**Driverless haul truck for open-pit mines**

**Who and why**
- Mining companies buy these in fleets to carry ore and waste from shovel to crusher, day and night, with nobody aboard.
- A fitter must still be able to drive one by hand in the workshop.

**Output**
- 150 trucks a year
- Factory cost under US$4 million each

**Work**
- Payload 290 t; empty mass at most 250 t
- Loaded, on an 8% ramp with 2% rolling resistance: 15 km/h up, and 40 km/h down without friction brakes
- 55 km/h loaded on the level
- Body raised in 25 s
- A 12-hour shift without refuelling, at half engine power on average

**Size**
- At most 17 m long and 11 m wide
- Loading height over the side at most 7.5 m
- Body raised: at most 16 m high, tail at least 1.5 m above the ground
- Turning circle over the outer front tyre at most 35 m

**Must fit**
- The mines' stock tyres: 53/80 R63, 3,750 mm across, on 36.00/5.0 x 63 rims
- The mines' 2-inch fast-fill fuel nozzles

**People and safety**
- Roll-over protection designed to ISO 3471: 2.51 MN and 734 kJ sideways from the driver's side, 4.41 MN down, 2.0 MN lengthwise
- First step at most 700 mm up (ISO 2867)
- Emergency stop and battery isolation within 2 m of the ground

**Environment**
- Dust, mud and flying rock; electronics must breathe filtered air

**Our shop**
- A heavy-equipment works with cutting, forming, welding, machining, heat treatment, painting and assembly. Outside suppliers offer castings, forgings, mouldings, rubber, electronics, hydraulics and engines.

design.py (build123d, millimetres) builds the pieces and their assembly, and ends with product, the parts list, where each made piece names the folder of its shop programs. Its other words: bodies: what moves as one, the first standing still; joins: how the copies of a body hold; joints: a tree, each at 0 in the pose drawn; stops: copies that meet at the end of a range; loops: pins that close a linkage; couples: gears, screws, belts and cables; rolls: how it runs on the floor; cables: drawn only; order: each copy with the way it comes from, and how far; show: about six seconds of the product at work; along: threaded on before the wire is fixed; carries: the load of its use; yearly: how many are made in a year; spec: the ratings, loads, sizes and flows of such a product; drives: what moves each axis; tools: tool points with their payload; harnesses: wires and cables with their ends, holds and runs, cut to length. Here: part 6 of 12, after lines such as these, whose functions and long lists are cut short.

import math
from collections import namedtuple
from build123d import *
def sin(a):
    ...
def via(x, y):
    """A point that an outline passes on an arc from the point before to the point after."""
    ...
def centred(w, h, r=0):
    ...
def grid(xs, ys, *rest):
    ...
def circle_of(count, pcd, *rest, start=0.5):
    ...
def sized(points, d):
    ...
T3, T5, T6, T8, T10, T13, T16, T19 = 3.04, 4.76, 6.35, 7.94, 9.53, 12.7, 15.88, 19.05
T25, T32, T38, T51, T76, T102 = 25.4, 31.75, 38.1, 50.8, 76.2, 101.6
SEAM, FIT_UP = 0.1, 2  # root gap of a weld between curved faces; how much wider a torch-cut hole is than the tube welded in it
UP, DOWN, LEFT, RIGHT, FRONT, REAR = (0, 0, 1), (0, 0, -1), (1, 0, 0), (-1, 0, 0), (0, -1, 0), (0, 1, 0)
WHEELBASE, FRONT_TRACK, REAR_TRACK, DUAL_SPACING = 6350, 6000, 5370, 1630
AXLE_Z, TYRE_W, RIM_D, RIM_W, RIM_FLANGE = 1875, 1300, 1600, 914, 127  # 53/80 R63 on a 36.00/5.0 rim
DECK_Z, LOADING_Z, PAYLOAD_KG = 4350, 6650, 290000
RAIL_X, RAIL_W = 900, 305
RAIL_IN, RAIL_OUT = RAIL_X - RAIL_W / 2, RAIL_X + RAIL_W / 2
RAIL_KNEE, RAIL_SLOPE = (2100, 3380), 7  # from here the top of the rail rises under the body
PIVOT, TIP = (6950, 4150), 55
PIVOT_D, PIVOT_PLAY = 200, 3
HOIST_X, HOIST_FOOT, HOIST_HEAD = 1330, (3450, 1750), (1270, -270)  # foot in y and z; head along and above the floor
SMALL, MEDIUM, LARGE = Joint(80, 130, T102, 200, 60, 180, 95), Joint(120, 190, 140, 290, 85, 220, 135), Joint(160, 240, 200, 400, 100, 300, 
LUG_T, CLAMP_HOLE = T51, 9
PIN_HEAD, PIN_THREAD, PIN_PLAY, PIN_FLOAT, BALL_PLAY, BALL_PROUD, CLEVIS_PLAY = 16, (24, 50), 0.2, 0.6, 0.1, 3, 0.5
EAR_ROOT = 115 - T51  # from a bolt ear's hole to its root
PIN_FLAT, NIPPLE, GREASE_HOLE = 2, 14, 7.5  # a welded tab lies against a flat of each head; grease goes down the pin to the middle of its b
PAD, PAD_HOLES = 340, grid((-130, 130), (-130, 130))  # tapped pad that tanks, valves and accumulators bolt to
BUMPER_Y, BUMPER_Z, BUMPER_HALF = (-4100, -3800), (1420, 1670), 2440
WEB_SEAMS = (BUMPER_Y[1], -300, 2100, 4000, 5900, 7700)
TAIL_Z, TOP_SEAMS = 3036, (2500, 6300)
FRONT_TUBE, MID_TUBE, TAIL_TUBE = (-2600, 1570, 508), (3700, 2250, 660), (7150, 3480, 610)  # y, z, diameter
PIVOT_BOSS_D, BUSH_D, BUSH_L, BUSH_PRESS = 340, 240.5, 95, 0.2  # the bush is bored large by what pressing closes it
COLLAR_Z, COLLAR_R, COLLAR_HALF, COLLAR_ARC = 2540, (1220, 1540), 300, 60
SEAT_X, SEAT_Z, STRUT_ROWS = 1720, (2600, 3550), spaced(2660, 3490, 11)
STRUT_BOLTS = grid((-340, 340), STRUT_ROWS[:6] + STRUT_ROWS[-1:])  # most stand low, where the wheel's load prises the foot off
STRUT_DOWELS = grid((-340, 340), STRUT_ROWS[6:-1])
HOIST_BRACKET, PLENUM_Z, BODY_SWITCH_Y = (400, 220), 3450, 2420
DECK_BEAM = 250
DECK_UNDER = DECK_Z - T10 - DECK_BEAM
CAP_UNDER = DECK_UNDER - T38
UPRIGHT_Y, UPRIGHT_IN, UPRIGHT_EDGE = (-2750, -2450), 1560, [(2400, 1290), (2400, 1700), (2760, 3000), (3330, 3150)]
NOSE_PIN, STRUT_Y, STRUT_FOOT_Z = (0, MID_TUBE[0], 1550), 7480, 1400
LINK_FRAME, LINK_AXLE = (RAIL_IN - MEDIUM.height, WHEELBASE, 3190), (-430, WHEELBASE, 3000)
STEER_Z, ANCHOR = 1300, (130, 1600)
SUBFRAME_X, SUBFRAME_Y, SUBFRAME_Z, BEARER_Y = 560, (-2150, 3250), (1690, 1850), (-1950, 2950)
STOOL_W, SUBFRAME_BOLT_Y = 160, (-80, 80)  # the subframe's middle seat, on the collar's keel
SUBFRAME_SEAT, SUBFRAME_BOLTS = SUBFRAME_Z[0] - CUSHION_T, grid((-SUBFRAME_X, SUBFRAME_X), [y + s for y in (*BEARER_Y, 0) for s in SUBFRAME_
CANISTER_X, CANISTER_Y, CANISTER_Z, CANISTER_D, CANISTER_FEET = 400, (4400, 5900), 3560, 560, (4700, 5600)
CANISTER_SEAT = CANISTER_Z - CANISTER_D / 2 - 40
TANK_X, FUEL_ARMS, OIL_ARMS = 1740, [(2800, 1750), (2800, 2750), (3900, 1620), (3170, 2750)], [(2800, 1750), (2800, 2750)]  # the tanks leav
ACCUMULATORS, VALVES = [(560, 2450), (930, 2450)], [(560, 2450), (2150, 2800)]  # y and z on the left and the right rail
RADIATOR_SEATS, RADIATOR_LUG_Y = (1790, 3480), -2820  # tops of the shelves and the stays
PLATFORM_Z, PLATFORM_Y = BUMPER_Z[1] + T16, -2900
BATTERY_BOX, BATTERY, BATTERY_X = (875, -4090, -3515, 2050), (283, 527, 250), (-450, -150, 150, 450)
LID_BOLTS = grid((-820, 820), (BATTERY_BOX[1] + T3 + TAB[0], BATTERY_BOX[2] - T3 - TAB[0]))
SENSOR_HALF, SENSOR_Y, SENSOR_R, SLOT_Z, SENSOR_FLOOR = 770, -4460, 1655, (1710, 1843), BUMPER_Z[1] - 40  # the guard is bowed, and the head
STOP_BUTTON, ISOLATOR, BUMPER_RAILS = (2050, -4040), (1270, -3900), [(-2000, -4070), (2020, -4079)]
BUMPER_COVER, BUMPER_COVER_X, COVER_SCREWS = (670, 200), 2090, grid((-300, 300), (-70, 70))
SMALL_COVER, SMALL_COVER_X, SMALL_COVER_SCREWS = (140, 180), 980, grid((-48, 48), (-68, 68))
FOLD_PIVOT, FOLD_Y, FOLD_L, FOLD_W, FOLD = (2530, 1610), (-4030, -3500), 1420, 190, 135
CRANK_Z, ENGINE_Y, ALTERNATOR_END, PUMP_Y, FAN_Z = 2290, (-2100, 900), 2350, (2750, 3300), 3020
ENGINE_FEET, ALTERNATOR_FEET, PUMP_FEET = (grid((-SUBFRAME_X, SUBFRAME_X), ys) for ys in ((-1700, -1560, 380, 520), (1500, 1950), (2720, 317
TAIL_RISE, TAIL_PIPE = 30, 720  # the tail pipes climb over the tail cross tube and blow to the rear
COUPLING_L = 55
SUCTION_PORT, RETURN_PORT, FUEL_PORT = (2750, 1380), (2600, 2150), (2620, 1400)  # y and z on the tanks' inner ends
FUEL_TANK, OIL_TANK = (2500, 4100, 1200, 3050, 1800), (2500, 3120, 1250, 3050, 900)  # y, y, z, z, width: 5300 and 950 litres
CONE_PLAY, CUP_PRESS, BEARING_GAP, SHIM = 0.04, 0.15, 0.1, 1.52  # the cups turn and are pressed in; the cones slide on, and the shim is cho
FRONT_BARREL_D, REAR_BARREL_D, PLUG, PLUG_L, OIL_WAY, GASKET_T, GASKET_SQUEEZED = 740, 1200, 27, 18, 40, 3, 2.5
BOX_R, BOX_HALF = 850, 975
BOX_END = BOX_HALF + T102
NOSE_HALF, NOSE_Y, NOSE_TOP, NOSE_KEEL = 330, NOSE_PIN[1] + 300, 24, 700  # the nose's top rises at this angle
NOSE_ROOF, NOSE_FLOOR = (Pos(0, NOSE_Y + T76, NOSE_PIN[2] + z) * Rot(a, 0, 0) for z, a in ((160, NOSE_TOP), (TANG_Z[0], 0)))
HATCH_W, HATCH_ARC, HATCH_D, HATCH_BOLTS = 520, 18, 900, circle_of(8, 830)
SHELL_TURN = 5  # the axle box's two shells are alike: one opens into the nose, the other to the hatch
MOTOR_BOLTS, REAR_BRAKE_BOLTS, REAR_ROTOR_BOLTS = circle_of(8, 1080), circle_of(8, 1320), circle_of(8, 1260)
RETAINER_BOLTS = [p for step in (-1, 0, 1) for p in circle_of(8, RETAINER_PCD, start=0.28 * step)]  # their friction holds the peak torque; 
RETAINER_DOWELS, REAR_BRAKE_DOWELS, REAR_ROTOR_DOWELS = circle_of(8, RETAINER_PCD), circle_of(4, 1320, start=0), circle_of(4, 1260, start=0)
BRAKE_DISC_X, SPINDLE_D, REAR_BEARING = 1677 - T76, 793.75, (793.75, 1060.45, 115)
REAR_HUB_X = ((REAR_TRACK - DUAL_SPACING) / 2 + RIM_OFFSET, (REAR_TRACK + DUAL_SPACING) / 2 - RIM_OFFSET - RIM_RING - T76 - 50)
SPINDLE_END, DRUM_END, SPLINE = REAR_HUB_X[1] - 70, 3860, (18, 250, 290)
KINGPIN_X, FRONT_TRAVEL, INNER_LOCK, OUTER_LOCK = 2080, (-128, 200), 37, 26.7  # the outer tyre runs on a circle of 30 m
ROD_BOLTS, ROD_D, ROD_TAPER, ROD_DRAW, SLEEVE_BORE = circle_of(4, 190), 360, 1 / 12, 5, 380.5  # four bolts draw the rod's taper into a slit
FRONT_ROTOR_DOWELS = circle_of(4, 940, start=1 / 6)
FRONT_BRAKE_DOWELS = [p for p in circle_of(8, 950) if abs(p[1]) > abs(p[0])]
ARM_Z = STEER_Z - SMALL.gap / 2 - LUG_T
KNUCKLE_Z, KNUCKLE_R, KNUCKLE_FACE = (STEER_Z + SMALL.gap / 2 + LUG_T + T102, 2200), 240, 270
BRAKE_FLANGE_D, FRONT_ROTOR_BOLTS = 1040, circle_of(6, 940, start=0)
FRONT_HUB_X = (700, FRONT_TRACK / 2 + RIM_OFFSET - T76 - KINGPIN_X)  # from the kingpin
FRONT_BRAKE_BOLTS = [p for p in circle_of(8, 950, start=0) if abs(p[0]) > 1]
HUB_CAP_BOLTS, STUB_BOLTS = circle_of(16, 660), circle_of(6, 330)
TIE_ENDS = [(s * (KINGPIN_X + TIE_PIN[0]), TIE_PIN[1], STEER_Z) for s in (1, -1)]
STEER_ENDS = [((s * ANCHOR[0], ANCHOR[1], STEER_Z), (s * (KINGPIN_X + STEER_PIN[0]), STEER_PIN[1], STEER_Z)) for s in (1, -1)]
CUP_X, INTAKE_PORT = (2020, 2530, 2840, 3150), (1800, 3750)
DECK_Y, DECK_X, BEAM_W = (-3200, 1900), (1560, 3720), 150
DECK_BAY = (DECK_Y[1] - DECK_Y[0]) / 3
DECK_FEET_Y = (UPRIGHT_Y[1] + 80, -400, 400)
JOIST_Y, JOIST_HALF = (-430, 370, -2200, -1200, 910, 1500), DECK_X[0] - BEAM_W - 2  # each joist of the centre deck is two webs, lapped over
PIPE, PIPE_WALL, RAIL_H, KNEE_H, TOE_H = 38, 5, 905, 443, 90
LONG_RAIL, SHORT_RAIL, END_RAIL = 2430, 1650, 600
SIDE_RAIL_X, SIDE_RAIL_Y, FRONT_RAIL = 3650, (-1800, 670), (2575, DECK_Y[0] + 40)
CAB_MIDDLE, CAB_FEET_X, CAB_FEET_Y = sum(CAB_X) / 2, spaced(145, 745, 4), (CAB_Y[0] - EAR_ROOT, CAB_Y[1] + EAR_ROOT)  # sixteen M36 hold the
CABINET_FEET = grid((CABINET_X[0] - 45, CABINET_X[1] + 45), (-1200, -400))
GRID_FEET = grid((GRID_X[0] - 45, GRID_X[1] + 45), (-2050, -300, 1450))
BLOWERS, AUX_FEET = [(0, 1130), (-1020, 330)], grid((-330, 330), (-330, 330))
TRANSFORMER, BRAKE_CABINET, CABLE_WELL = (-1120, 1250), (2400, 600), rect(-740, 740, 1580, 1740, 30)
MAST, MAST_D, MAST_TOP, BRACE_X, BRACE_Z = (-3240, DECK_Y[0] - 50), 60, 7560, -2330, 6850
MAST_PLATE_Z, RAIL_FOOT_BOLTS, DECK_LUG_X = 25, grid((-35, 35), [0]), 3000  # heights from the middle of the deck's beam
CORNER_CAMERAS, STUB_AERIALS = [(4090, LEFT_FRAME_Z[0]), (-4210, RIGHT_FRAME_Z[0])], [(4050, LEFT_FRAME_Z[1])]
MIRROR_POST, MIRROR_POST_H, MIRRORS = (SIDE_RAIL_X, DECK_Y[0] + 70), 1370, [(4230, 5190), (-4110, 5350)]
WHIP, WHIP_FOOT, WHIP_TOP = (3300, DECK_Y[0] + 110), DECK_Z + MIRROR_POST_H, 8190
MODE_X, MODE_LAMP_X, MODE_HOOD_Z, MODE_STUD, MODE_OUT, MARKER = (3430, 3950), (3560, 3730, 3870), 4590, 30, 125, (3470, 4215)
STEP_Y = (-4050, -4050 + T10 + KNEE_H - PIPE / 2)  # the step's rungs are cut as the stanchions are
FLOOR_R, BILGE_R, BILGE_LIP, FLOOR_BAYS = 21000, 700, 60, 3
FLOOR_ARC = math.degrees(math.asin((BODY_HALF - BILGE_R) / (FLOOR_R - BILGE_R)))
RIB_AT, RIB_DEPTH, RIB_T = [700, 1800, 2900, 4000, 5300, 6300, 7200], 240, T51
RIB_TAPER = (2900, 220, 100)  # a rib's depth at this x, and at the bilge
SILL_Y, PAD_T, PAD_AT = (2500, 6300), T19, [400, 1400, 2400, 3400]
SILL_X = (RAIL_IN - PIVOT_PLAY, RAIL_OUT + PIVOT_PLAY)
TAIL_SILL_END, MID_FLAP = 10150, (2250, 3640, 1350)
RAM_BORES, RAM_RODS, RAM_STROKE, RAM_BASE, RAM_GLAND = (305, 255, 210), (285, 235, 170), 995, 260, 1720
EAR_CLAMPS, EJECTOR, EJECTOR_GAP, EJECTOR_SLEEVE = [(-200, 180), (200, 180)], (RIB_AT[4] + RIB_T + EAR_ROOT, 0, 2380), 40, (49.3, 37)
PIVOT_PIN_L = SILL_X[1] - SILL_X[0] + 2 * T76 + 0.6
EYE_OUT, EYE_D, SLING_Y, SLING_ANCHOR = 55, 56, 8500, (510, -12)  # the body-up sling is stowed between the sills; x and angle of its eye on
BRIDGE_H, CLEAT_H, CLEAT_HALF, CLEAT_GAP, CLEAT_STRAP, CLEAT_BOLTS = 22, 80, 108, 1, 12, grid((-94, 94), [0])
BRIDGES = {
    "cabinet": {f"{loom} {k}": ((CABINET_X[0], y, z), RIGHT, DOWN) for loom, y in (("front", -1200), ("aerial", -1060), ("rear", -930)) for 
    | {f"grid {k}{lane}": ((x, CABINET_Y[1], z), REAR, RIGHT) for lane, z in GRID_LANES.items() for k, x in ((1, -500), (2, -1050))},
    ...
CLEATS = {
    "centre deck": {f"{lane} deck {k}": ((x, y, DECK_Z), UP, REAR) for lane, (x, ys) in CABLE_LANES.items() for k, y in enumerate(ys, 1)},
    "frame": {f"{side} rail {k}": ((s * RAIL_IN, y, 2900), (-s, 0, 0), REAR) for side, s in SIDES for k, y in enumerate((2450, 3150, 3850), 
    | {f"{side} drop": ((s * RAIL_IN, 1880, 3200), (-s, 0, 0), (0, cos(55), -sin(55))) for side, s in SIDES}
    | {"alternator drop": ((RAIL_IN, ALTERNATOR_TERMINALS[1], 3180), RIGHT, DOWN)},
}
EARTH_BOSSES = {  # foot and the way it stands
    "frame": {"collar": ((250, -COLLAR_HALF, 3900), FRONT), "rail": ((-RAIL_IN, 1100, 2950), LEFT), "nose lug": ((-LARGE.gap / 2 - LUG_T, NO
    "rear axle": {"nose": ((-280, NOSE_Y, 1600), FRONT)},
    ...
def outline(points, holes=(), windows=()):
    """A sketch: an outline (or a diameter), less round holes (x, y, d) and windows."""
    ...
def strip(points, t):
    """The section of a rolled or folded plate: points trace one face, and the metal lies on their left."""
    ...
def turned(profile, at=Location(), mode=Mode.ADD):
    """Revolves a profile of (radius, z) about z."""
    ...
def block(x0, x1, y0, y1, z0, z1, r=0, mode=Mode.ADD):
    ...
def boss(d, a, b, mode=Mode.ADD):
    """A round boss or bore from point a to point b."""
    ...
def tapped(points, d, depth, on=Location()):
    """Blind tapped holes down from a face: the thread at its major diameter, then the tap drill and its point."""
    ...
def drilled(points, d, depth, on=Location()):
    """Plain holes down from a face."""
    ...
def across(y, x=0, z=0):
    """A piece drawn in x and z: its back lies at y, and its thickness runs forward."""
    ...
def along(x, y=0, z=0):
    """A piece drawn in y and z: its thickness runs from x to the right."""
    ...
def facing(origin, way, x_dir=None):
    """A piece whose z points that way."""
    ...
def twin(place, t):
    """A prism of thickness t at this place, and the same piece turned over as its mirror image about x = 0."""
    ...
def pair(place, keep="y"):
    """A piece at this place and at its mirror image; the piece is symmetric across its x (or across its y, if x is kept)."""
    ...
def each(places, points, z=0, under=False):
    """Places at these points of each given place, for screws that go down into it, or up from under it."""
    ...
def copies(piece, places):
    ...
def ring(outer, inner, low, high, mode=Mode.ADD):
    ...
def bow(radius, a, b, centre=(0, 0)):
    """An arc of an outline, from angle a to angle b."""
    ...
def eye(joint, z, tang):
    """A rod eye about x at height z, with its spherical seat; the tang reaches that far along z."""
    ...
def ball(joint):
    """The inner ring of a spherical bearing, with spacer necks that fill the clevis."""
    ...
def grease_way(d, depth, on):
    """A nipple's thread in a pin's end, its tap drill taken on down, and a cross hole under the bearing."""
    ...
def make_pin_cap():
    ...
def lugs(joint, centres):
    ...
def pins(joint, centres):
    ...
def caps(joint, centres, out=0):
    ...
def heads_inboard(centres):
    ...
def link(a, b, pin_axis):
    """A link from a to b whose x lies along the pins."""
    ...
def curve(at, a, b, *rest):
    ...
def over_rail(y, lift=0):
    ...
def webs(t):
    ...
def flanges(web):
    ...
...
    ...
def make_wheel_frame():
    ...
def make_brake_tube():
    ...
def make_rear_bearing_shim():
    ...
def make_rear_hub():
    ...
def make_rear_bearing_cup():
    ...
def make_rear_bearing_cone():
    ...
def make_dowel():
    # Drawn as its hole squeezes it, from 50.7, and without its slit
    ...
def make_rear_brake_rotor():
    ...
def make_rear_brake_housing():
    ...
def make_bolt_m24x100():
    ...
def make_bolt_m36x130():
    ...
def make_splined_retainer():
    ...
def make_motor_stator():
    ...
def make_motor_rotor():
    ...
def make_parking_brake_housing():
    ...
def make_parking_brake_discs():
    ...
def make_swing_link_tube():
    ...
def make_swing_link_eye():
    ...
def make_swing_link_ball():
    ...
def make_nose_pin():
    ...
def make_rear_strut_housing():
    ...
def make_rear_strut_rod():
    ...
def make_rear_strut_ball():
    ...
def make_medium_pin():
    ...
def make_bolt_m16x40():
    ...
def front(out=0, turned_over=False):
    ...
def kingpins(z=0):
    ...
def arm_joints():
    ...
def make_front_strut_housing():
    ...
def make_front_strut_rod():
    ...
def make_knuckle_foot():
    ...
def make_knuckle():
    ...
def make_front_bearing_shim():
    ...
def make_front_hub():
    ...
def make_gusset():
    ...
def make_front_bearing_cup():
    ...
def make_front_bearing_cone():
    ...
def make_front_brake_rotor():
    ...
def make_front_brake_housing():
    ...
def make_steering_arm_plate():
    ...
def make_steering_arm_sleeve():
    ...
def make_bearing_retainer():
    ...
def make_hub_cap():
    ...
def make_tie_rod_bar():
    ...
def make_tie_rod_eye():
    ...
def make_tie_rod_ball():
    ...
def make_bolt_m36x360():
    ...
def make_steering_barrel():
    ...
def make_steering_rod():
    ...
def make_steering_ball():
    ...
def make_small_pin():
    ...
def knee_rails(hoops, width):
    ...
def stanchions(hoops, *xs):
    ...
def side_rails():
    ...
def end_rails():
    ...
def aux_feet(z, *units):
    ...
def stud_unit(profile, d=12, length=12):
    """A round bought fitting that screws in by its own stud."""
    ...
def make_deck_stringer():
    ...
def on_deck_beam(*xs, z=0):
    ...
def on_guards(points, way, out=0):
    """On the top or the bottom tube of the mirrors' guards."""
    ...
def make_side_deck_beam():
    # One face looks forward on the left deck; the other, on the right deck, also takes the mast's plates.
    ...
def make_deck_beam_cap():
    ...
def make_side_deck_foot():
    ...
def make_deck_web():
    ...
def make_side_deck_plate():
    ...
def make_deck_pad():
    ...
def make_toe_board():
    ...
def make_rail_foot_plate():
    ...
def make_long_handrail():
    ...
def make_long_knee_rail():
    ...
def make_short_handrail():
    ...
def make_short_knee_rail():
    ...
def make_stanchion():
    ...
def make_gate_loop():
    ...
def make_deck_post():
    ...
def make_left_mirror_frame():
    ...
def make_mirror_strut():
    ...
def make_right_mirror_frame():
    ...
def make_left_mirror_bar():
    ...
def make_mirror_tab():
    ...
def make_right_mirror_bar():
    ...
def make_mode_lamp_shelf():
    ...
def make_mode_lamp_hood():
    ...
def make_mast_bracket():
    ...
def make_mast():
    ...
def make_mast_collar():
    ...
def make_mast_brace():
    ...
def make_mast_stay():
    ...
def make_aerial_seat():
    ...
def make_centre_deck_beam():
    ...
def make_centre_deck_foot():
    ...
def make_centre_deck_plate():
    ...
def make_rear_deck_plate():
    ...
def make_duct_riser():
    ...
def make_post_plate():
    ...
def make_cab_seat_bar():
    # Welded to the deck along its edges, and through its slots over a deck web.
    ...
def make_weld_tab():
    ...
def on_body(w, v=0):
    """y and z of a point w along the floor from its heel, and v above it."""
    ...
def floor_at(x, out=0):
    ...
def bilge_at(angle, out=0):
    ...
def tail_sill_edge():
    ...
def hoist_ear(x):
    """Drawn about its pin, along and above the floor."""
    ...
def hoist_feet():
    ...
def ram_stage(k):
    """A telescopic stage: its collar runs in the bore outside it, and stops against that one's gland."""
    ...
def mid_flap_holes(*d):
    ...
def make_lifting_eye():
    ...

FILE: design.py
def make_tail_sill_sole():
    # Closes the sill to a box over the pivot and under the overhang.
    with BuildPart() as piece:
        extrude(strip(tail_sill_edge(), T32), SILL_X[1] - SILL_X[0] - 2 * T19)
    return piece.part


def make_floor_rib():
    with BuildPart() as piece:
        inner = curve(floor_at, SILL_X[1], bilge_at(FLOOR_ARC, SEAM)[0], SEAM) + curve(bilge_at, FLOOR_ARC, 88, SEAM)[1:]
        extrude(outline(inner + [bilge_at(88, 20), via(*bilge_at(50, 50)), bilge_at(FLOOR_ARC, RIB_TAPER[2]), floor_at(*RIB_TAPER[:2]), floor_at(SILL_X[1], RIB_DEPTH)], mid_flap_holes(16)), RIB_T)
    return piece.part


def make_keel_rib():
    with BuildPart() as piece:
        extrude(outline(curve(floor_at, -SILL_X[0], SILL_X[0], SEAM) + [floor_at(SILL_X[0], RIB_DEPTH), floor_at(-SILL_X[0], RIB_DEPTH)]), RIB_T)
    return piece.part


def make_inner_hoist_ear():
    return hoist_ear(HOIST_X - MEDIUM.gap / 2 - LUG_T)


def make_outer_hoist_ear():
    return hoist_ear(HOIST_X + MEDIUM.gap / 2)


def make_pivot_ear():
    with BuildPart() as piece:
        extrude(outline([(440, 490), (-440, 490), *bow(220, 200, 340)], [(0, 0, PIVOT_D), *sized(EAR_CLAMPS, CLAMP_HOLE)]), T76)
    return piece.part


def make_body_sling():
    # Drawn stowed. For work under the raised body, its right socket is moved to the eye on the axle box.
    with BuildPart() as piece:
        length = 2 * RAIL_X
        boss(40, (150, 0, 0), (length - 150, 0, 0))
        for x, way in ((0, 1), (length, -1)):
            block(*sorted((x - way * 50, x + way * 160)), -45, 45, -65, 65, 30)
            block(*sorted((x - way * 60, x + way * 110)), -50, 50, -T25 / 2 - 1, T25 / 2 + 1, mode=Mode.SUBTRACT)
            turned([(0, 160), (42, 160), (28, 330), (0, 330)], facing((x, 0, 0), (way, 0, 0)))
            drilled([(x, 0)], 39, 65, Pos(0, 0, 65))
            drilled([(x, 0)], 36, 65)
    return piece.part


def make_tail_liner():
    # Doubles the floor's lip from below.
    with BuildPart() as piece:
        extrude(strip(curve(floor_at, -FLOOR_R * sin(FLOOR_ARC / 4), FLOOR_R * sin(FLOOR_ARC / 4), T38 + SEAM), T38), 500)
    return piece.part


def make_bolt_ear():
    with BuildPart() as piece:
        extrude(outline([(-EAR_ROOT, -60), *bow(55, -90, 50), (-EAR_ROOT, 130)], [(0, 0, 37)]), T51)
    return piece.part


def make_ejector_sleeve():
    with BuildPart() as piece:
        ring(*EJECTOR_SLEEVE, 0, EJECTOR_GAP)
        chamfer(piece.edges().filter_by(GeomType.CIRCLE), 1)
    return piece.part


def make_rock_ejector():
    # Hangs between the dual tyres.
    with BuildPart() as piece:
        extrude(outline([*bow(55, 0, 180), *bow(35, 180, 360, (0, -EJECTOR[2]))], [(0, 0, math.ceil(EJECTOR_SLEEVE[0]))]), T38)
    return piece.part


def make_body_pad():
    with BuildPart() as piece:
        extrude(outline(centred(240, 500, 20)), PAD_T)
    return piece.part


def make_body_mud_flap():
    with BuildPart() as piece:
        (x0, x1, drop), tops = MID_FLAP, [floor_at(x, 30) for x in MID_FLAP[:2]]
        extrude(outline([tops[1], tops[0], (x0, -drop), (x1, -drop)], mid_flap_holes(18)), 15)
    return piece.part


def make_body_flap_strip():
    with BuildPart() as piece:
        extrude(outline([floor_at(MID_FLAP[1], 30), floor_at(MID_FLAP[0], 30), floor_at(MID_FLAP[0], 380), floor_at(MID_FLAP[1], 530)], mid_flap_holes(18)), T6)
    return piece.part


def make_hoist_barrel():
    with BuildPart() as piece:
        bore, rod = RAM_BORES[0] / 2, RAM_RODS[0] / 2 + 0.1
        turned([(0, 190), (195, 190, -30), (195, RAM_GLAND - 60), (205, RAM_GLAND - 50), (205, RAM_GLAND + 80), (rod, RAM_GLAND + 80), (rod, RAM_GLAND), (bore, RAM_GLAND), (bore, RAM_BASE), (0, RAM_BASE)])
        eye(MEDIUM, 0, 200)
    return piece.part


def make_hoist_first_stage():
    return ram_stage(1)


def make_hoist_second_stage():
    return ram_stage(2)


def make_hoist_rod():
    with BuildPart() as piece:
        length, collar, stop = math.dist(HOIST_FOOT, on_body(*HOIST_HEAD)), RAM_BORES[2] / 2 - 0.1, RAM_GLAND + 60 - RAM_STROKE
        turned([(0, RAM_BASE + 75), (collar, RAM_BASE + 75), (collar, stop), (RAM_RODS[2] / 2, stop), (RAM_RODS[2] / 2, length - 200), (0, length - 200)])
        eye(MEDIUM, length, -210)
    return piece.part


def make_hoist_ball():
    return ball(MEDIUM)


def make_tank_coupling():
    with BuildPart() as piece:
        stud_unit([(32, 0), (32, 25), (26, 25), (26, COUPLING_L), (0, COUPLING_L)], 36, 36)
    return piece.part


def make_body_pivot_pin():
    with BuildPart() as piece:
        extrude(outline(PIVOT_D - PIN_PLAY), PIVOT_PIN_L)
        tapped(circle_of(4, 110), 24, 50, Pos(0, 0, PIVOT_PIN_L))
        tapped(circle_of(4, 110), 24, 50, Rot(180, 0, 0))
        for face in (Pos(0, 0, PIVOT_PIN_L), Rot(180, 0, 0)):
            grease_way(PIVOT_D, (PIVOT_PIN_L - RAIL_W + BUSH_L) / 2, face)
    return piece.part


def make_pivot_keeper():
    with BuildPart() as piece:
        r = PIVOT_D / 2 + 25
        flat = math.degrees(math.asin((PIVOT_D / 2 + PIN_FLAT) / r))
        extrude(outline(bow(r, -flat, 180 + flat), [(0, 0, 26), *circle_of(4, 110, 26)]), T19)
    return piece.part


# ---------------------------------------------------------------- what holds the wiring

def bridges(weldment):
    return [Location(Plane(foot, way, Vector(way).cross(Vector(up)))) * Pos(0, 0, -T8 / 2) for foot, up, way in BRIDGES[weldment].values()]


def earth_bosses(weldment):
    return [facing(*boss) for boss in EARTH_BOSSES[weldment].values()]


def cleats(weldment):
    return [Location(Plane(foot, Vector(up).cross(Vector(way)), way)) * Pos(0, CLEAT_H, -T25 / 2) for foot, up, way in CLEATS[weldment].values()]


def all_cleats():
    return cleats("frame") + cleats("centre deck")


if __name__ == "__main__":
    assembly = Compound(children=[
        *copies(make_front_rail_web(), webs(T32)),  # Front rail web
        *copies(make_front_top_flange(), flanges(T32)),  # Front top flange
        *copies(make_front_bottom_flange(), flanges(T32)),  # Front bottom flange
        *copies(make_engine_bay_web(), webs(T25)),  # Engine bay web
        *copies(make_belly_web(), webs(T25)),  # Belly web
        *copies(make_rear_rail_web(), webs(T25)),  # Rear rail web
        *copies(make_tail_web(), webs(T25)),  # Tail web
        *copies(make_middle_top_flange(), flanges(T25)),  # Middle top flange
        *copies(make_middle_bottom_flange(), flanges(T25)),  # Middle bottom flange
        *copies(make_rear_bottom_flange(), flanges(T25)),  # Rear bottom flange
        *copies(make_tail_bottom_flange(), pair(Pos(RAIL_X, 0, TAIL_Z))),  # Tail bottom flange
        *copies(make_rail_diaphragm(), rail_diaphragms() + tank_diaphragms()),  # Rail diaphragm
        *copies(make_rear_top_flange(), [Pos(x, *over_rail(TOP_SEAMS[0])) * Rot(RAIL_SLOPE, 0, 0) * Pos(0, 0, -T51) for x in (RAIL_X, -RAIL_X)]),  # Rear top flange
        *copies(make_tail_wrapper(), flanges(T25)),  # Tail wrapper
        along(-BUMPER_HALF, sum(BUMPER_Y) / 2, sum(BUMPER_Z) / 2) * make_bumper(),  # Bumper-1
        along(-UPRIGHT_EDGE[0][0], *FRONT_TUBE[:2]) * make_front_cross_tube(),  # Front cross tube-1
        along(-RAIL_OUT - 20, *MID_TUBE[:2]) * make_middle_cross_tube(),  # Middle cross tube-1
        along(-RAIL_OUT, *TAIL_TUBE[:2]) * make_tail_cross_tube(),  # Tail cross tube-1
        *copies(make_front_tube_cap(), pair(along(UPRIGHT_EDGE[0][0], *FRONT_TUBE[:2]))),  # Front tube cap
        *copies(make_cross_tube_cap(), pair(along(RAIL_OUT + 20, *MID_TUBE[:2])) + pair(along(RAIL_OUT, *TAIL_TUBE[:2]))),  # Cross tube cap
        *copies(make_pivot_boss(), pair(along(RAIL_IN, *PIVOT))),  # Pivot boss
        *copies(make_collar_face(), twin(across(COLLAR_HALF), T38) + twin(across(T38 - COLLAR_HALF), T38)),  # Collar face
        *copies(make_collar_inner_skin(), collar_skins()),  # Collar inner skin
        *copies(make_collar_crown_skin(), collar_skins()[:1]),  # Collar crown skin
        *copies(make_collar_keel_skin(), collar_skins()[1:]),  # Collar keel skin
        *copies(make_tower_shelf(), [p for z in (SEAT_Z[0], SEAT_Z[1] - T38) for p in twin(Pos(0, 0, z), T38)]),  # Tower shelf
        *copies(make_tower_apron(), twin(Pos(SEAT_X, 0, SEAT_Z[0]) * Rot(0, -65, 0), T25)),  # Tower apron
        *copies(make_strut_seat(), twin(along(SEAT_X), T76)),  # Strut seat
        *copies(make_outrigger_web(), twin(across(COLLAR_HALF + T25), T25) + twin(across(-COLLAR_HALF), T25)),  # Outrigger web
        *copies(make_outrigger_cap(), twin(Pos(0, 0, CAP_UNDER), T38)),  # Outrigger cap
        *copies(make_upright_front(), twin(across(UPRIGHT_Y[0] + T19), T19)),  # Upright front
        *copies(make_upright_back(), twin(across(UPRIGHT_Y[1]), T19)),  # Upright back
        *copies(make_upright_inner_edge(), twin(along(UPRIGHT_IN), T13)),  # Upright inner edge
        *copies(make_upright_saddle(), twin(along(UPRIGHT_EDGE[0][0] - 60), T38)),  # Upright saddle
        *copies(make_upright_outer_edge(), twin(across(UPRIGHT_Y[1] - T19), UPRIGHT_Y[1] - UPRIGHT_Y[0] - 2 * T19)),  # Upright outer edge
        *copies(make_plenum_floor(), twin(Pos(0, 0, PLENUM_Z), T10)),  # Plenum floor
        *copies(make_upright_cap(), twin(Pos(0, 0, CAP_UNDER), T38)),  # Upright cap
        *copies(make_nose_lug(), lugs(LARGE, [along(*NOSE_PIN)])),  # Nose lug
        *copies(make_hoist_bracket(), pair(along(RAIL_OUT, HOIST_FOOT[0], HOIST_FOOT[1] - MEDIUM.height - 110))),  # Hoist bracket
        *copies(make_medium_lug(), lugs(MEDIUM, strut_heads() + link_head() + hoist_feet())),  # Medium lug
        across(ANCHOR[1] + SMALL.height + T76) * make_steering_cross_plate(),  # Steering cross plate-1
        *copies(make_small_lug(), lugs(SMALL, anchors())),  # Small lug
        *copies(make_module_bearer(), [Pos(0, y, SUBFRAME_SEAT - T102) for y in BEARER_Y]),  # Module bearer
        *copies(make_subframe_stool(), [p for y in SUBFRAME_BOLT_Y for p in twin(across(y + T102 / 2), T102)]),  # Subframe stool
        *copies(make_canister_bearer(), [Pos(0, y, CANISTER_SEAT - T25) for y in CANISTER_FEET]),  # Canister bearer
        *copies(make_radiator_shelf(), twin(Pos(0, 0, RADIATOR_SEATS[0] - T38), T38)),  # Radiator shelf
        *copies(make_gusset(), twin(across(-3000, RAIL_OUT, RADIATOR_SEATS[0] - T38) * Rot(0, 180, -90), T38)),  # Gusset
        *copies(make_radiator_stay(), twin(Pos(0, 0, RADIATOR_SEATS[1] - T38), T38)),  # Radiator stay
        *copies(make_tank_arm(), tank_arms(RAIL_OUT + T25)),  # Tank arm
        *copies(make_tank_flange(), tank_arms(TANK_X - T38 - T25) + tank_arms(RAIL_OUT)),  # Tank flange

        *copies(make_mounting_pad(), on_rail(1, ACCUMULATORS) + on_rail(-1, VALVES)),  # Mounting pad
        *copies(make_platform(), twin(Pos(0, 0, BUMPER_Z[1]), T16)),  # Platform
        *copies(make_platform_skirt(), twin(along(BUMPER_HALF - 20 - T13), T13)),  # Platform skirt
        *copies(make_bumper_cap(), pair(along(BUMPER_HALF, sum(BUMPER_Y) / 2, sum(BUMPER_Z) / 2))),  # Bumper cap
        *copies(make_bumper_cover(), pair(across(BUMPER_Y[0], BUMPER_COVER_X, sum(BUMPER_Z) / 2))),  # Bumper cover
        across(BUMPER_Y[0], SMALL_COVER_X, sum(BUMPER_Z) / 2) * make_small_bumper_cover(),  # Small bumper cover-1
        *copies(make_small_lug(), twin(along(RAIL_X, BUMPER_Y[0] + 135, BUMPER_Z[0] - SMALL.height) * Rot(0, 0, 180), LUG_T)),  # Small lug
        Pos(0, 0, PLATFORM_Z) * make_battery_box_wall(),  # Battery box wall-1
        Pos(0, 0, BATTERY_BOX[3]) * Rot(0, 180, 0) * make_battery_box_wall(),  # Battery box wall-2
        *copies(make_weld_tab(), [Pos(*p, BATTERY_BOX[3] - T13) * Rot(0, 0, 180 * k) for k, p in enumerate(LID_BOLTS)]),  # Weld tab
        Pos(0, 0, SENSOR_FLOOR) * make_sensor_floor(),  # Sensor floor-1
        *copies(make_sensor_cheek(), twin(along(SENSOR_HALF), T10)),  # Sensor cheek
        make_sensor_front(),  # Sensor front-1
        *copies(make_step_stile(), [across(y) for y in STEP_Y]),  # Step stile
        *copies(make_stanchion(), [across(STEP_Y[1] - T10, 60 - BUMPER_HALF - 0.24 * drop, BUMPER_Z[0] - drop) for drop in (290, 580, 870)]),  # Stanchion
        across(FOLD_Y[1] + 22 - (END_RAIL - PIPE), *FOLD_PIVOT) * make_fold_front_bracket(),  # Fold front bracket-1
        across(FOLD_Y[1] + 22 + T19, *FOLD_PIVOT) * make_fold_rear_bracket(),  # Fold rear bracket-1
        across(FOLD_Y[1] + 22, *FOLD_PIVOT) * fold_stop() * make_end_knee_rail(),  # End knee rail-1
        *copies(make_end_handrail(), bumper_rails()),  # End handrail
        *copies(make_end_knee_rail(), knee_rails(bumper_rails(), END_RAIL)),  # End knee rail
        Pos(0, BUMPER_RAILS[1][1], 0) * make_boarding_rail(),  # Boarding rail-1
        facing((0, WEB_SEAMS[-1] - 60, 3260), (0, 1, 0)) * make_tail_lamp_bar(),  # Tail lamp bar-1
        *copies(make_tie_bridge(), bridges("frame")),  # Tie bridge
        *copies(make_cable_cleat(), cleats("frame")),  # Cable cleat
        *copies(make_earth_boss(), earth_bosses("frame")),  # Earth boss
        *copies(make_subframe_beam(), [facing((x, 0, SUBFRAME_Z[1]), (0, 1, 0), (-1, 0, 0)) for x in (SUBFRAME_X, -SUBFRAME_X)]),  # Subframe beam
        Pos(0, 0, CRANK_Z) * make_engine(),  # Engine-1
        across(ENGINE_Y[0] - 240, 0, FAN_Z) * make_fan(),  # Fan-1
        *copies(make_bolt_m36x100(), each(Pos(0, 0, SUBFRAME_Z[1] + 40), ENGINE_FEET)),  # Bolt M36x100
        Pos(0, 0, CRANK_Z) * make_alternator(),  # Alternator-1
        Pos(0, 0, CRANK_Z) * make_pump_set(),  # Pump set-1
        *copies(make_bolt_m36x100(), each(Pos(0, 0, SUBFRAME_Z[1] + 40), ALTERNATOR_FEET + PUMP_FEET)),  # Bolt M36x100
        Pos(0, 0, 0) * make_radiator(),  # Radiator-1
        *copies(make_intake_pipe(), [facing((s * INTAKE_PORT[0], UPRIGHT_Y[1], INTAKE_PORT[1]), REAR, tuple(Plane(intake_branch(s)[0]).z_dir)) for s in (1, -1)]),  # Intake pipe
        *copies(make_exhaust_canister(), pair(Pos(CANISTER_X, 0, CANISTER_Z))),  # Exhaust canister
        *copies(make_exhaust_pipe(), [exhaust_line(s) * Pos(0, 0, -50) for s in (1, -1)]),  # Exhaust pipe
        *copies(make_tail_pipe(), tail_lines()),  # Tail pipe
        *copies(make_tail_pipe(), [p * Pos(0, 0, TAIL_PIPE) * Rot(0, -TAIL_RISE, 0) * Pos(0, 0, TAIL_PIPE) * Rot(180, 0, 0) for p in tail_lines()]),  # Tail pipe
        *copies(make_accumulator(), on_rail(1, ACCUMULATORS, RAIL_OUT + T38)),  # Accumulator
        *copies(make_valve_block(), on_rail(-1, VALVES, RAIL_OUT + T38)),  # Valve block
        *copies(make_bolt_m24x60(), each(on_rail(1, ACCUMULATORS, RAIL_OUT + T38) + on_rail(-1, VALVES, RAIL_OUT + T38), PAD_HOLES, 25)),  # Bolt M24x60
        *copies(make_fuel_tank_end(), tank_ends(-1, *FUEL_TANK)),  # Fuel tank end
        *copies(make_fuel_tank_shell(), tank_halves(-1, *FUEL_TANK)),  # Fuel tank shell
        *copies(make_mounting_pad(), on_rail(-1, FUEL_ARMS, TANK_X - T38)),  # Mounting pad
        *copies(make_tapped_boss(), tank_bosses(-1, FUEL_TANK)),  # Tapped boss
        facing((-TANK_X, *FUEL_PORT), LEFT) * make_fuel_cock(),  # Fuel cock-1
        *copies(make_oil_tank_back(), tank_ends(1, *OIL_TANK)[:1]),  # Oil tank back
        *copies(make_oil_tank_end(), tank_ends(1, *OIL_TANK)[1:]),  # Oil tank end
        *copies(make_oil_tank_shell(), tank_halves(1, *OIL_TANK)),  # Oil tank shell
        *copies(make_mounting_pad(), on_rail(1, OIL_ARMS, TANK_X - T38)),  # Mounting pad
        *copies(make_tapped_boss(), tank_bosses(1, OIL_TANK)),  # Tapped boss
        facing((TANK_X, *SUCTION_PORT), RIGHT) * make_suction_strainer(),  # Suction strainer-1
        facing((TANK_X, *RETURN_PORT), RIGHT) * make_return_filter(),  # Return filter-1
        *copies(make_pivot_bush(), pair(along(RAIL_IN, *PIVOT)) + pair(along(RAIL_OUT - BUSH_L, *PIVOT))),  # Pivot bush
        *copies(make_axle_shell(), [along(0, WHEELBASE, AXLE_Z) * Rot(0, 0, -SHELL_TURN) * Rot(0, a, 0) * Pos(0, 0, -BOX_HALF) for a in (180, 0)]),  # Axle shell
        *copies(make_axle_end_ring(), rear(BOX_HALF)),  # Axle end ring
        *copies(make_nose_side(), twin(along(NOSE_HALF - T38), T38)),  # Nose side
        NOSE_ROOF * make_nose_top(),  # Nose top-1
        NOSE_FLOOR * make_nose_bottom(),  # Nose bottom-1
        *copies(make_nose_wing(), twin(Pos(0, 0, AXLE_Z - T38 / 2), T38)),  # Nose wing
        *copies(make_nose_end_plate(), twin(across(NOSE_Y + T76, 0, NOSE_PIN[2]), T76)),  # Nose end plate
        nose_eye() * make_nose_eye(),  # Nose eye-1
        along(*NOSE_PIN) * make_nose_race(),  # Nose race-1
        along(*NOSE_PIN) * make_nose_ball(),  # Nose ball-1
        *copies(make_strut_foot_lug(), lugs(MEDIUM, [along(x, STRUT_Y, STRUT_FOOT_Z) for x in (RAIL_X, -RAIL_X)])),  # Strut foot lug
        *copies(make_link_saddle(), [along(LINK_AXLE[0] + x - T51 / 2, WHEELBASE, AXLE_Z) for x in (-120, 0, 120)]),  # Link saddle
        *copies(make_medium_lug(), lugs(MEDIUM, link_foot())),  # Medium lug
        *copies(make_hatch_cheek(), twin(along(HATCH_W / 2, WHEELBASE, AXLE_Z), T13)),  # Hatch cheek
        *copies(make_hatch_sill(), [Pos(0, WHEELBASE, AXLE_Z + z) for z in (270, -270 - T13)]),  # Hatch sill
        facing((0, WHEELBASE + BOX_R + 40, AXLE_Z), (0, 1, 0)) * make_hatch_ring(),  # Hatch ring-1
        along(SLING_ANCHOR[0], WHEELBASE, AXLE_Z) * Rot(0, 0, 180 + SLING_ANCHOR[1]) * Pos(-BOX_R, 0) * make_lifting_eye(),  # Lifting eye-1
        *copies(make_wheel_frame(), rear()),  # Wheel frame
        *copies(make_brake_tube(), brake_tubes()),  # Brake tube
        *copies(make_rear_hub(), rear()),  # Rear hub
        *copies(make_rear_bearing_cup(), rear(REAR_HUB_X[0])),  # Rear bearing cup
        *copies(make_rear_bearing_cone(), rear(REAR_HUB_X[0])),  # Rear bearing cone
        *copies(make_rear_bearing_cup(), rear(SPINDLE_END, True)),  # Rear bearing cup
        *copies(make_rear_bearing_cone(), rear(SPINDLE_END, True)),  # Rear bearing cone
        *copies(make_dowel(), each(rear(REAR_HUB_X[0] - T76), REAR_ROTOR_DOWELS, under=True)),  # Dowel
        *copies(make_rear_brake_rotor(), rear(BRAKE_DISC_X + T76)),  # Rear brake rotor
        *copies(make_rear_brake_housing(), rear(BRAKE_DISC_X + T76)),  # Rear brake housing
        *copies(make_bolt_m24x100(), each(rear(REAR_HUB_X[0]), REAR_ROTOR_BOLTS)),  # Bolt M24x100
        *copies(make_dowel(), each(rear(BRAKE_DISC_X + T76), REAR_BRAKE_DOWELS)),  # Dowel
        *copies(make_bolt_m36x130(), each(rear(BRAKE_DISC_X), REAR_BRAKE_BOLTS, under=True)),  # Bolt M36x130
        *copies(make_rear_bearing_shim(), rear(SPINDLE_END - SHIM)),  # Rear bearing shim
        *copies(make_splined_retainer(), rear(SPINDLE_END)),  # Splined retainer
        *copies(make_dowel(), each(rear(SPINDLE_END), RETAINER_DOWELS, under=True)),  # Dowel
        *copies(make_bolt_m36x130(), each(rear(SPINDLE_END + T76), RETAINER_BOLTS)),  # Bolt M36x130
        *copies(make_motor_stator(), rear()),  # Motor stator
        *copies(make_motor_rotor(), rear()),  # Motor rotor
        *copies(make_parking_brake_housing(), rear()),  # Parking brake housing
        *copies(make_parking_brake_discs(), rear()),  # Parking brake discs
        *copies(make_bolt_m24x60(), each(rear(230), circle_of(4, 560), under=True)),  # Bolt M24x60
        *copies(make_bolt_m36x100(), each(rear(BOX_END - 40), MOTOR_BOLTS, under=True)),  # Bolt M36x100
        link(LINK_FRAME, LINK_AXLE, (0, 1, 0)) * make_swing_link_tube(),  # Swing link tube-1
        *copies(make_swing_link_eye(), [link(LINK_FRAME, LINK_AXLE, (0, 1, 0)), link(LINK_AXLE, LINK_FRAME, (0, 1, 0))]),  # Swing link eye
        *copies(make_swing_link_ball(), link_head()),  # Swing link ball
        *copies(make_swing_link_ball(), link_foot()),  # Swing link ball
        *copies(make_nose_pin(), pins(LARGE, [along(*NOSE_PIN)])),  # Nose pin
        *copies(make_pin_cap(), caps(LARGE, [along(*NOSE_PIN)])),  # Pin cap
        *copies(make_bolt_m24x60(), caps(LARGE, [along(*NOSE_PIN)], T19)),  # Bolt M24x60
        *copies(make_rear_strut_housing(), rear_struts()),  # Rear strut housing
        *copies(make_rear_strut_rod(), rear_struts()),  # Rear strut rod
        *copies(make_rear_strut_ball(), strut_heads()),  # Rear strut ball
        *copies(make_rear_strut_ball(), strut_feet()),  # Rear strut ball
        *copies(make_medium_pin(), pins(MEDIUM, heads_inboard(strut_heads()) + link_head())),  # Medium pin
        *copies(make_pin_cap(), caps(MEDIUM, heads_inboard(strut_heads()) + link_head())),  # Pin cap
        *copies(make_bolt_m24x60(), caps(MEDIUM, heads_inboard(strut_heads()) + link_head(), T19)),  # Bolt M24x60
        *copies(make_medium_pin(), pins(MEDIUM, heads_inboard(strut_feet()) + link_foot())),  # Medium pin
        *copies(make_pin_cap(), caps(MEDIUM, heads_inboard(strut_feet()) + link_foot())),  # Pin cap
        *copies(make_bolt_m24x60(), caps(MEDIUM, heads_inboard(strut_feet()) + link_foot(), T19)),  # Bolt M24x60
        *copies(make_bolt_m16x40(), each(pair(Pos(CANISTER_X, 0, CANISTER_SEAT + 16)), grid((-315, 315), CANISTER_FEET))),  # Bolt M16x40
        *copies(make_front_strut_housing(), kingpins()),  # Front strut housing
        *copies(make_front_strut_rod(), kingpins()),  # Front strut rod
        *copies(make_dowel(), each(pair(along(SEAT_X + T76)), STRUT_DOWELS)),  # Dowel
        *copies(make_bolt_m36x130(), each(pair(along(SEAT_X + T76 + 60)), STRUT_BOLTS)),  # Bolt M36x130
        *copies(make_knuckle_foot(), kingpins(KNUCKLE_Z[0] - T102) + kingpins(ARM_Z + LUG_T)),  # Knuckle foot
        *copies(make_knuckle(), front()),  # Knuckle
        *copies(make_front_hub(), front()),  # Front hub
        *copies(make_front_bearing_cup(), front(FRONT_HUB_X[1], True)),  # Front bearing cup
        *copies(make_front_bearing_cone(), front(FRONT_HUB_X[1], True)),  # Front bearing cone
        *copies(make_front_bearing_cup(), front(FRONT_HUB_X[0])),  # Front bearing cup
        *copies(make_front_bearing_cone(), front(FRONT_HUB_X[0])),  # Front bearing cone
        *copies(make_dowel(), each(front(FRONT_HUB_X[0]), FRONT_ROTOR_DOWELS, under=True)),  # Dowel
        *copies(make_front_brake_rotor(), front(KNUCKLE_FACE + T76)),  # Front brake rotor
        *copies(make_front_brake_housing(), front(KNUCKLE_FACE + T76)),  # Front brake housing
        *copies(make_bolt_m36x130(), each(front(FRONT_HUB_X[0] + T76), FRONT_ROTOR_BOLTS)),  # Bolt M36x130
        *copies(make_steering_arm_plate(), [p for z in (ARM_Z, STEER_Z + SMALL.gap / 2) for p in twin(Pos(KINGPIN_X, 0, z), LUG_T)]),  # Steering arm plate
        *copies(make_steering_arm_sleeve(), lugs(SMALL, arm_joints())),  # Steering arm sleeve
        *copies(make_dowel(), each(front(KNUCKLE_FACE + T76), FRONT_BRAKE_DOWELS)),  # Dowel
        *copies(make_bolt_m36x130(), each(front(KNUCKLE_FACE), FRONT_BRAKE_BOLTS, under=True)),  # Bolt M36x130
        *copies(make_front_bearing_shim(), front(FRONT_HUB_X[1] - SHIM)),  # Front bearing shim
        *copies(make_bearing_retainer(), front(FRONT_HUB_X[1])),  # Bearing retainer
        *copies(make_bolt_m36x100(), each(front(FRONT_HUB_X[1] + T38), STUB_BOLTS)),  # Bolt M36x100
        *copies(make_hub_cap(), front(FRONT_HUB_X[1] + T76 + GASKET_SQUEEZED, True)),  # Hub cap
        *copies(make_bolt_m16x40(), each(front(FRONT_HUB_X[1] + T76 + GASKET_SQUEEZED + T5), HUB_CAP_BOLTS)),  # Bolt M16x40
        link(*TIE_ENDS, (0, 0, 1)) * make_tie_rod_bar(),  # Tie rod bar-1
        *copies(make_tie_rod_eye(), [link(*TIE_ENDS, (0, 0, 1)), link(*TIE_ENDS[::-1], (0, 0, 1))]),  # Tie rod eye
        *copies(make_tie_rod_ball(), arm_joints()[:2]),  # Tie rod ball
        *copies(make_bolt_m36x360(), each(kingpins(ARM_Z), ROD_BOLTS, under=True)),  # Bolt M36x360
        *copies(make_steering_barrel(), [link(a, b, (0, 0, 1)) for a, b in STEER_ENDS]),  # Steering barrel
        *copies(make_steering_rod(), [link(a, b, (0, 0, 1)) for a, b in STEER_ENDS]),  # Steering rod
        *copies(make_steering_ball(), anchors()),  # Steering ball
        *copies(make_steering_ball(), arm_joints()[2:]),  # Steering ball
        *copies(make_small_pin(), pins(SMALL, arm_joints())),  # Small pin
        *copies(make_pin_cap(), caps(SMALL, arm_joints())),  # Pin cap
        *copies(make_bolt_m24x60(), caps(SMALL, arm_joints(), T19)),  # Bolt M24x60
        *copies(make_small_pin(), pins(SMALL, anchors())),  # Small pin
        *copies(make_pin_cap(), caps(SMALL, anchors())),  # Pin cap
        *copies(make_bolt_m24x60(), caps(SMALL, anchors(), T19)),  # Bolt M24x60
        *copies(make_deck_stringer(), [p for x in (DECK_X[0] + BEAM_W / 2, DECK_X[1] - BEAM_W / 2) for p in pair(across(DECK_Y[1] - BEAM_W, x, DECK_UNDER + DECK_BEAM / 2))]),  # Deck stringer
        *copies(make_side_deck_beam(), [facing((s * DECK_X[0], y, DECK_UNDER + DECK_BEAM / 2), (s, 0, 0), (0, -s, 0)) for s in (1, -1) for y in (DECK_Y[0] + BEAM_W / 2, DECK_Y[1] - BEAM_W / 2)[::s]]),  # Side deck beam
        *copies(make_deck_beam_cap(), [p for y in (DECK_Y[0] + BEAM_W / 2, DECK_Y[1] - BEAM_W / 2) for p in pair(along(DECK_X[1], y, DECK_UNDER + DECK_BEAM / 2))]),  # Deck beam cap
        *copies(make_side_deck_foot(), [p for y in DECK_FEET_Y for p in twin(Pos(0, y, DECK_UNDER), T38)]),  # Side deck foot
        *copies(make_deck_web(), [p for y in DECK_FEET_Y for p in twin(across(y - 30), T13)]),  # Deck web
        *copies(make_side_deck_plate(), [p for k in range(3) for p in twin(Pos(0, DECK_Y[0] + k * DECK_BAY, DECK_Z - T10), T10)]),  # Side deck plate
        *copies(make_deck_pad(), each(Pos(0, 0, DECK_Z), GRID_FEET) + aux_feet(DECK_Z, BRAKE_CABINET)),  # Deck pad

        *copies(make_cab_seat_bar(), [Pos(CAB_MIDDLE, y, DECK_Z) * Rot(0, 0, a) for y, a in zip(CAB_FEET_Y, (0, 180))]),  # Cab seat bar
        *copies(make_toe_board(), twin(across(DECK_Y[0] + T6), T6)),  # Toe board
        *copies(make_long_handrail(), side_rails()),  # Long handrail
        *copies(make_long_knee_rail(), knee_rails(side_rails(), LONG_RAIL)),  # Long knee rail
        *copies(make_short_handrail(), end_rails()),  # Short handrail
        *copies(make_short_knee_rail(), knee_rails(end_rails(), SHORT_RAIL)),  # Short knee rail
        *copies(make_stanchion(), stanchions(side_rails() + end_rails(), 0)),  # Stanchion
        *copies(make_gate_loop(), [Pos(s * (FRONT_RAIL[0] - SHORT_RAIL / 2), FRONT_RAIL[1], DECK_Z) * Rot(0, 0, -90 + s * 55) for s in (1, -1)]),  # Gate loop
        Pos(-MIRROR_POST[0], MIRROR_POST[1], DECK_Z) * make_deck_post(),  # Deck post-1
        Pos(0, MIRROR_POST[1], 0) * make_left_mirror_frame(),  # Left mirror frame-1
        Pos(0, MIRROR_POST[1], 0) * make_right_mirror_frame(),  # Right mirror frame-1
        across(MIRROR_POST[1] - PIPE / 2) * make_left_mirror_bar(),  # Left mirror bar-1
        Pos(0, MIRROR_POST[1], 0) * make_mirror_strut(),  # Mirror strut-1
        across(MIRROR_POST[1] + T10 / 2) * make_mirror_tab(),  # Mirror tab-1
        across(MIRROR_POST[1] + T10 / 2) * make_right_mirror_bar(),  # Right mirror bar-1
        *copies(make_aerial_seat(), on_guards(CORNER_CAMERAS, DOWN) + on_guards(STUB_AERIALS, UP)),  # Aerial seat
        *copies(make_mode_lamp_shelf(), twin(Pos(0, DECK_Y[0], DECK_Z - 35), T13)),  # Mode lamp shelf
        *copies(make_mode_lamp_hood(), twin(along(MODE_X[0], DECK_Y[0]), MODE_X[1] - MODE_X[0])),  # Mode lamp hood
        *copies(make_post_plate(), on_deck_beam(MAST[0], BRACE_X, z=MAST_PLATE_Z)),  # Post plate
        *copies(make_rail_foot_plate(), on_deck_beam(FRONT_RAIL[0], -FRONT_RAIL[0])),  # Rail foot plate
        *copies(make_mast_bracket(), [Pos(x, MAST[1], DECK_Z - 200) for x in (MAST[0], BRACE_X)]),  # Mast bracket
        Pos(*MAST, DECK_Z - 10) * make_mast(),  # Mast-1
        *copies(make_mast_collar(), [Pos(*MAST, z) * Rot(0, 0, a) for z, a in ((6120, 180), (BRACE_Z, 0))]),  # Mast collar
        Pos(0, MAST[1], 0) * make_mast_brace(),  # Mast brace-1
        Pos(0, 0, 0) * make_mast_stay(),  # Mast stay-1
        Pos(*WHIP, DECK_Z) * make_deck_post(),  # Deck post-2
        *copies(make_aerial_seat(), [Pos(*MAST, MAST_TOP), Pos(*WHIP, WHIP_FOOT)]),  # Aerial seat
        *copies(make_deck_stringer(), pair(across(DECK_Y[1] - BEAM_W, DECK_X[0] - BEAM_W / 2 - 2, DECK_UNDER + DECK_BEAM / 2))),  # Deck stringer
        *copies(make_centre_deck_beam(), [along(2 - DECK_X[0], y, DECK_UNDER + DECK_BEAM / 2) for y in (DECK_Y[0] + BEAM_W / 2, DECK_Y[1] - BEAM_W / 2)]),  # Centre deck beam
        *copies(make_centre_deck_foot(), [Pos(0, y, DECK_UNDER) for y in DECK_FEET_Y[1:]]),  # Centre deck foot
        *copies(make_deck_web(), [across(y - k * T13, x) for k, x in enumerate((-JOIST_HALF - DECK_X[0] - BEAM_W, JOIST_HALF - DECK_X[1] + BEAM_W)) for y in JOIST_Y]),  # Deck web
        across(DECK_FEET_Y[1] + 30 + 2 * T13) * make_deck_web(),  # Deck web-19
        *copies(make_centre_deck_plate(), [Pos(0, DECK_Y[0] + k * DECK_BAY, DECK_Z - T10) for k in (0, 1)]),  # Centre deck plate
        Pos(0, 0, DECK_Z - T10) * make_rear_deck_plate(),  # Rear deck plate-1
        *copies(make_deck_pad(), each(Pos(0, 0, DECK_Z), CABINET_FEET) + aux_feet(DECK_Z, *BLOWERS, TRANSFORMER)),  # Deck pad
        *copies(make_long_handrail(), [Pos(0, DECK_Y[1] - 40, DECK_Z)]),  # Long handrail
        *copies(make_long_knee_rail(), knee_rails([Pos(0, DECK_Y[1] - 40, DECK_Z)], LONG_RAIL)),  # Long knee rail
        *copies(make_stanchion(), stanchions([Pos(0, DECK_Y[1] - 40, DECK_Z)], 0)),  # Stanchion
        facing((*BLOWERS[0], DECK_Z - T10), (0, 0, -1), (0, -1, 0)) * make_duct_riser(),  # Duct riser-1
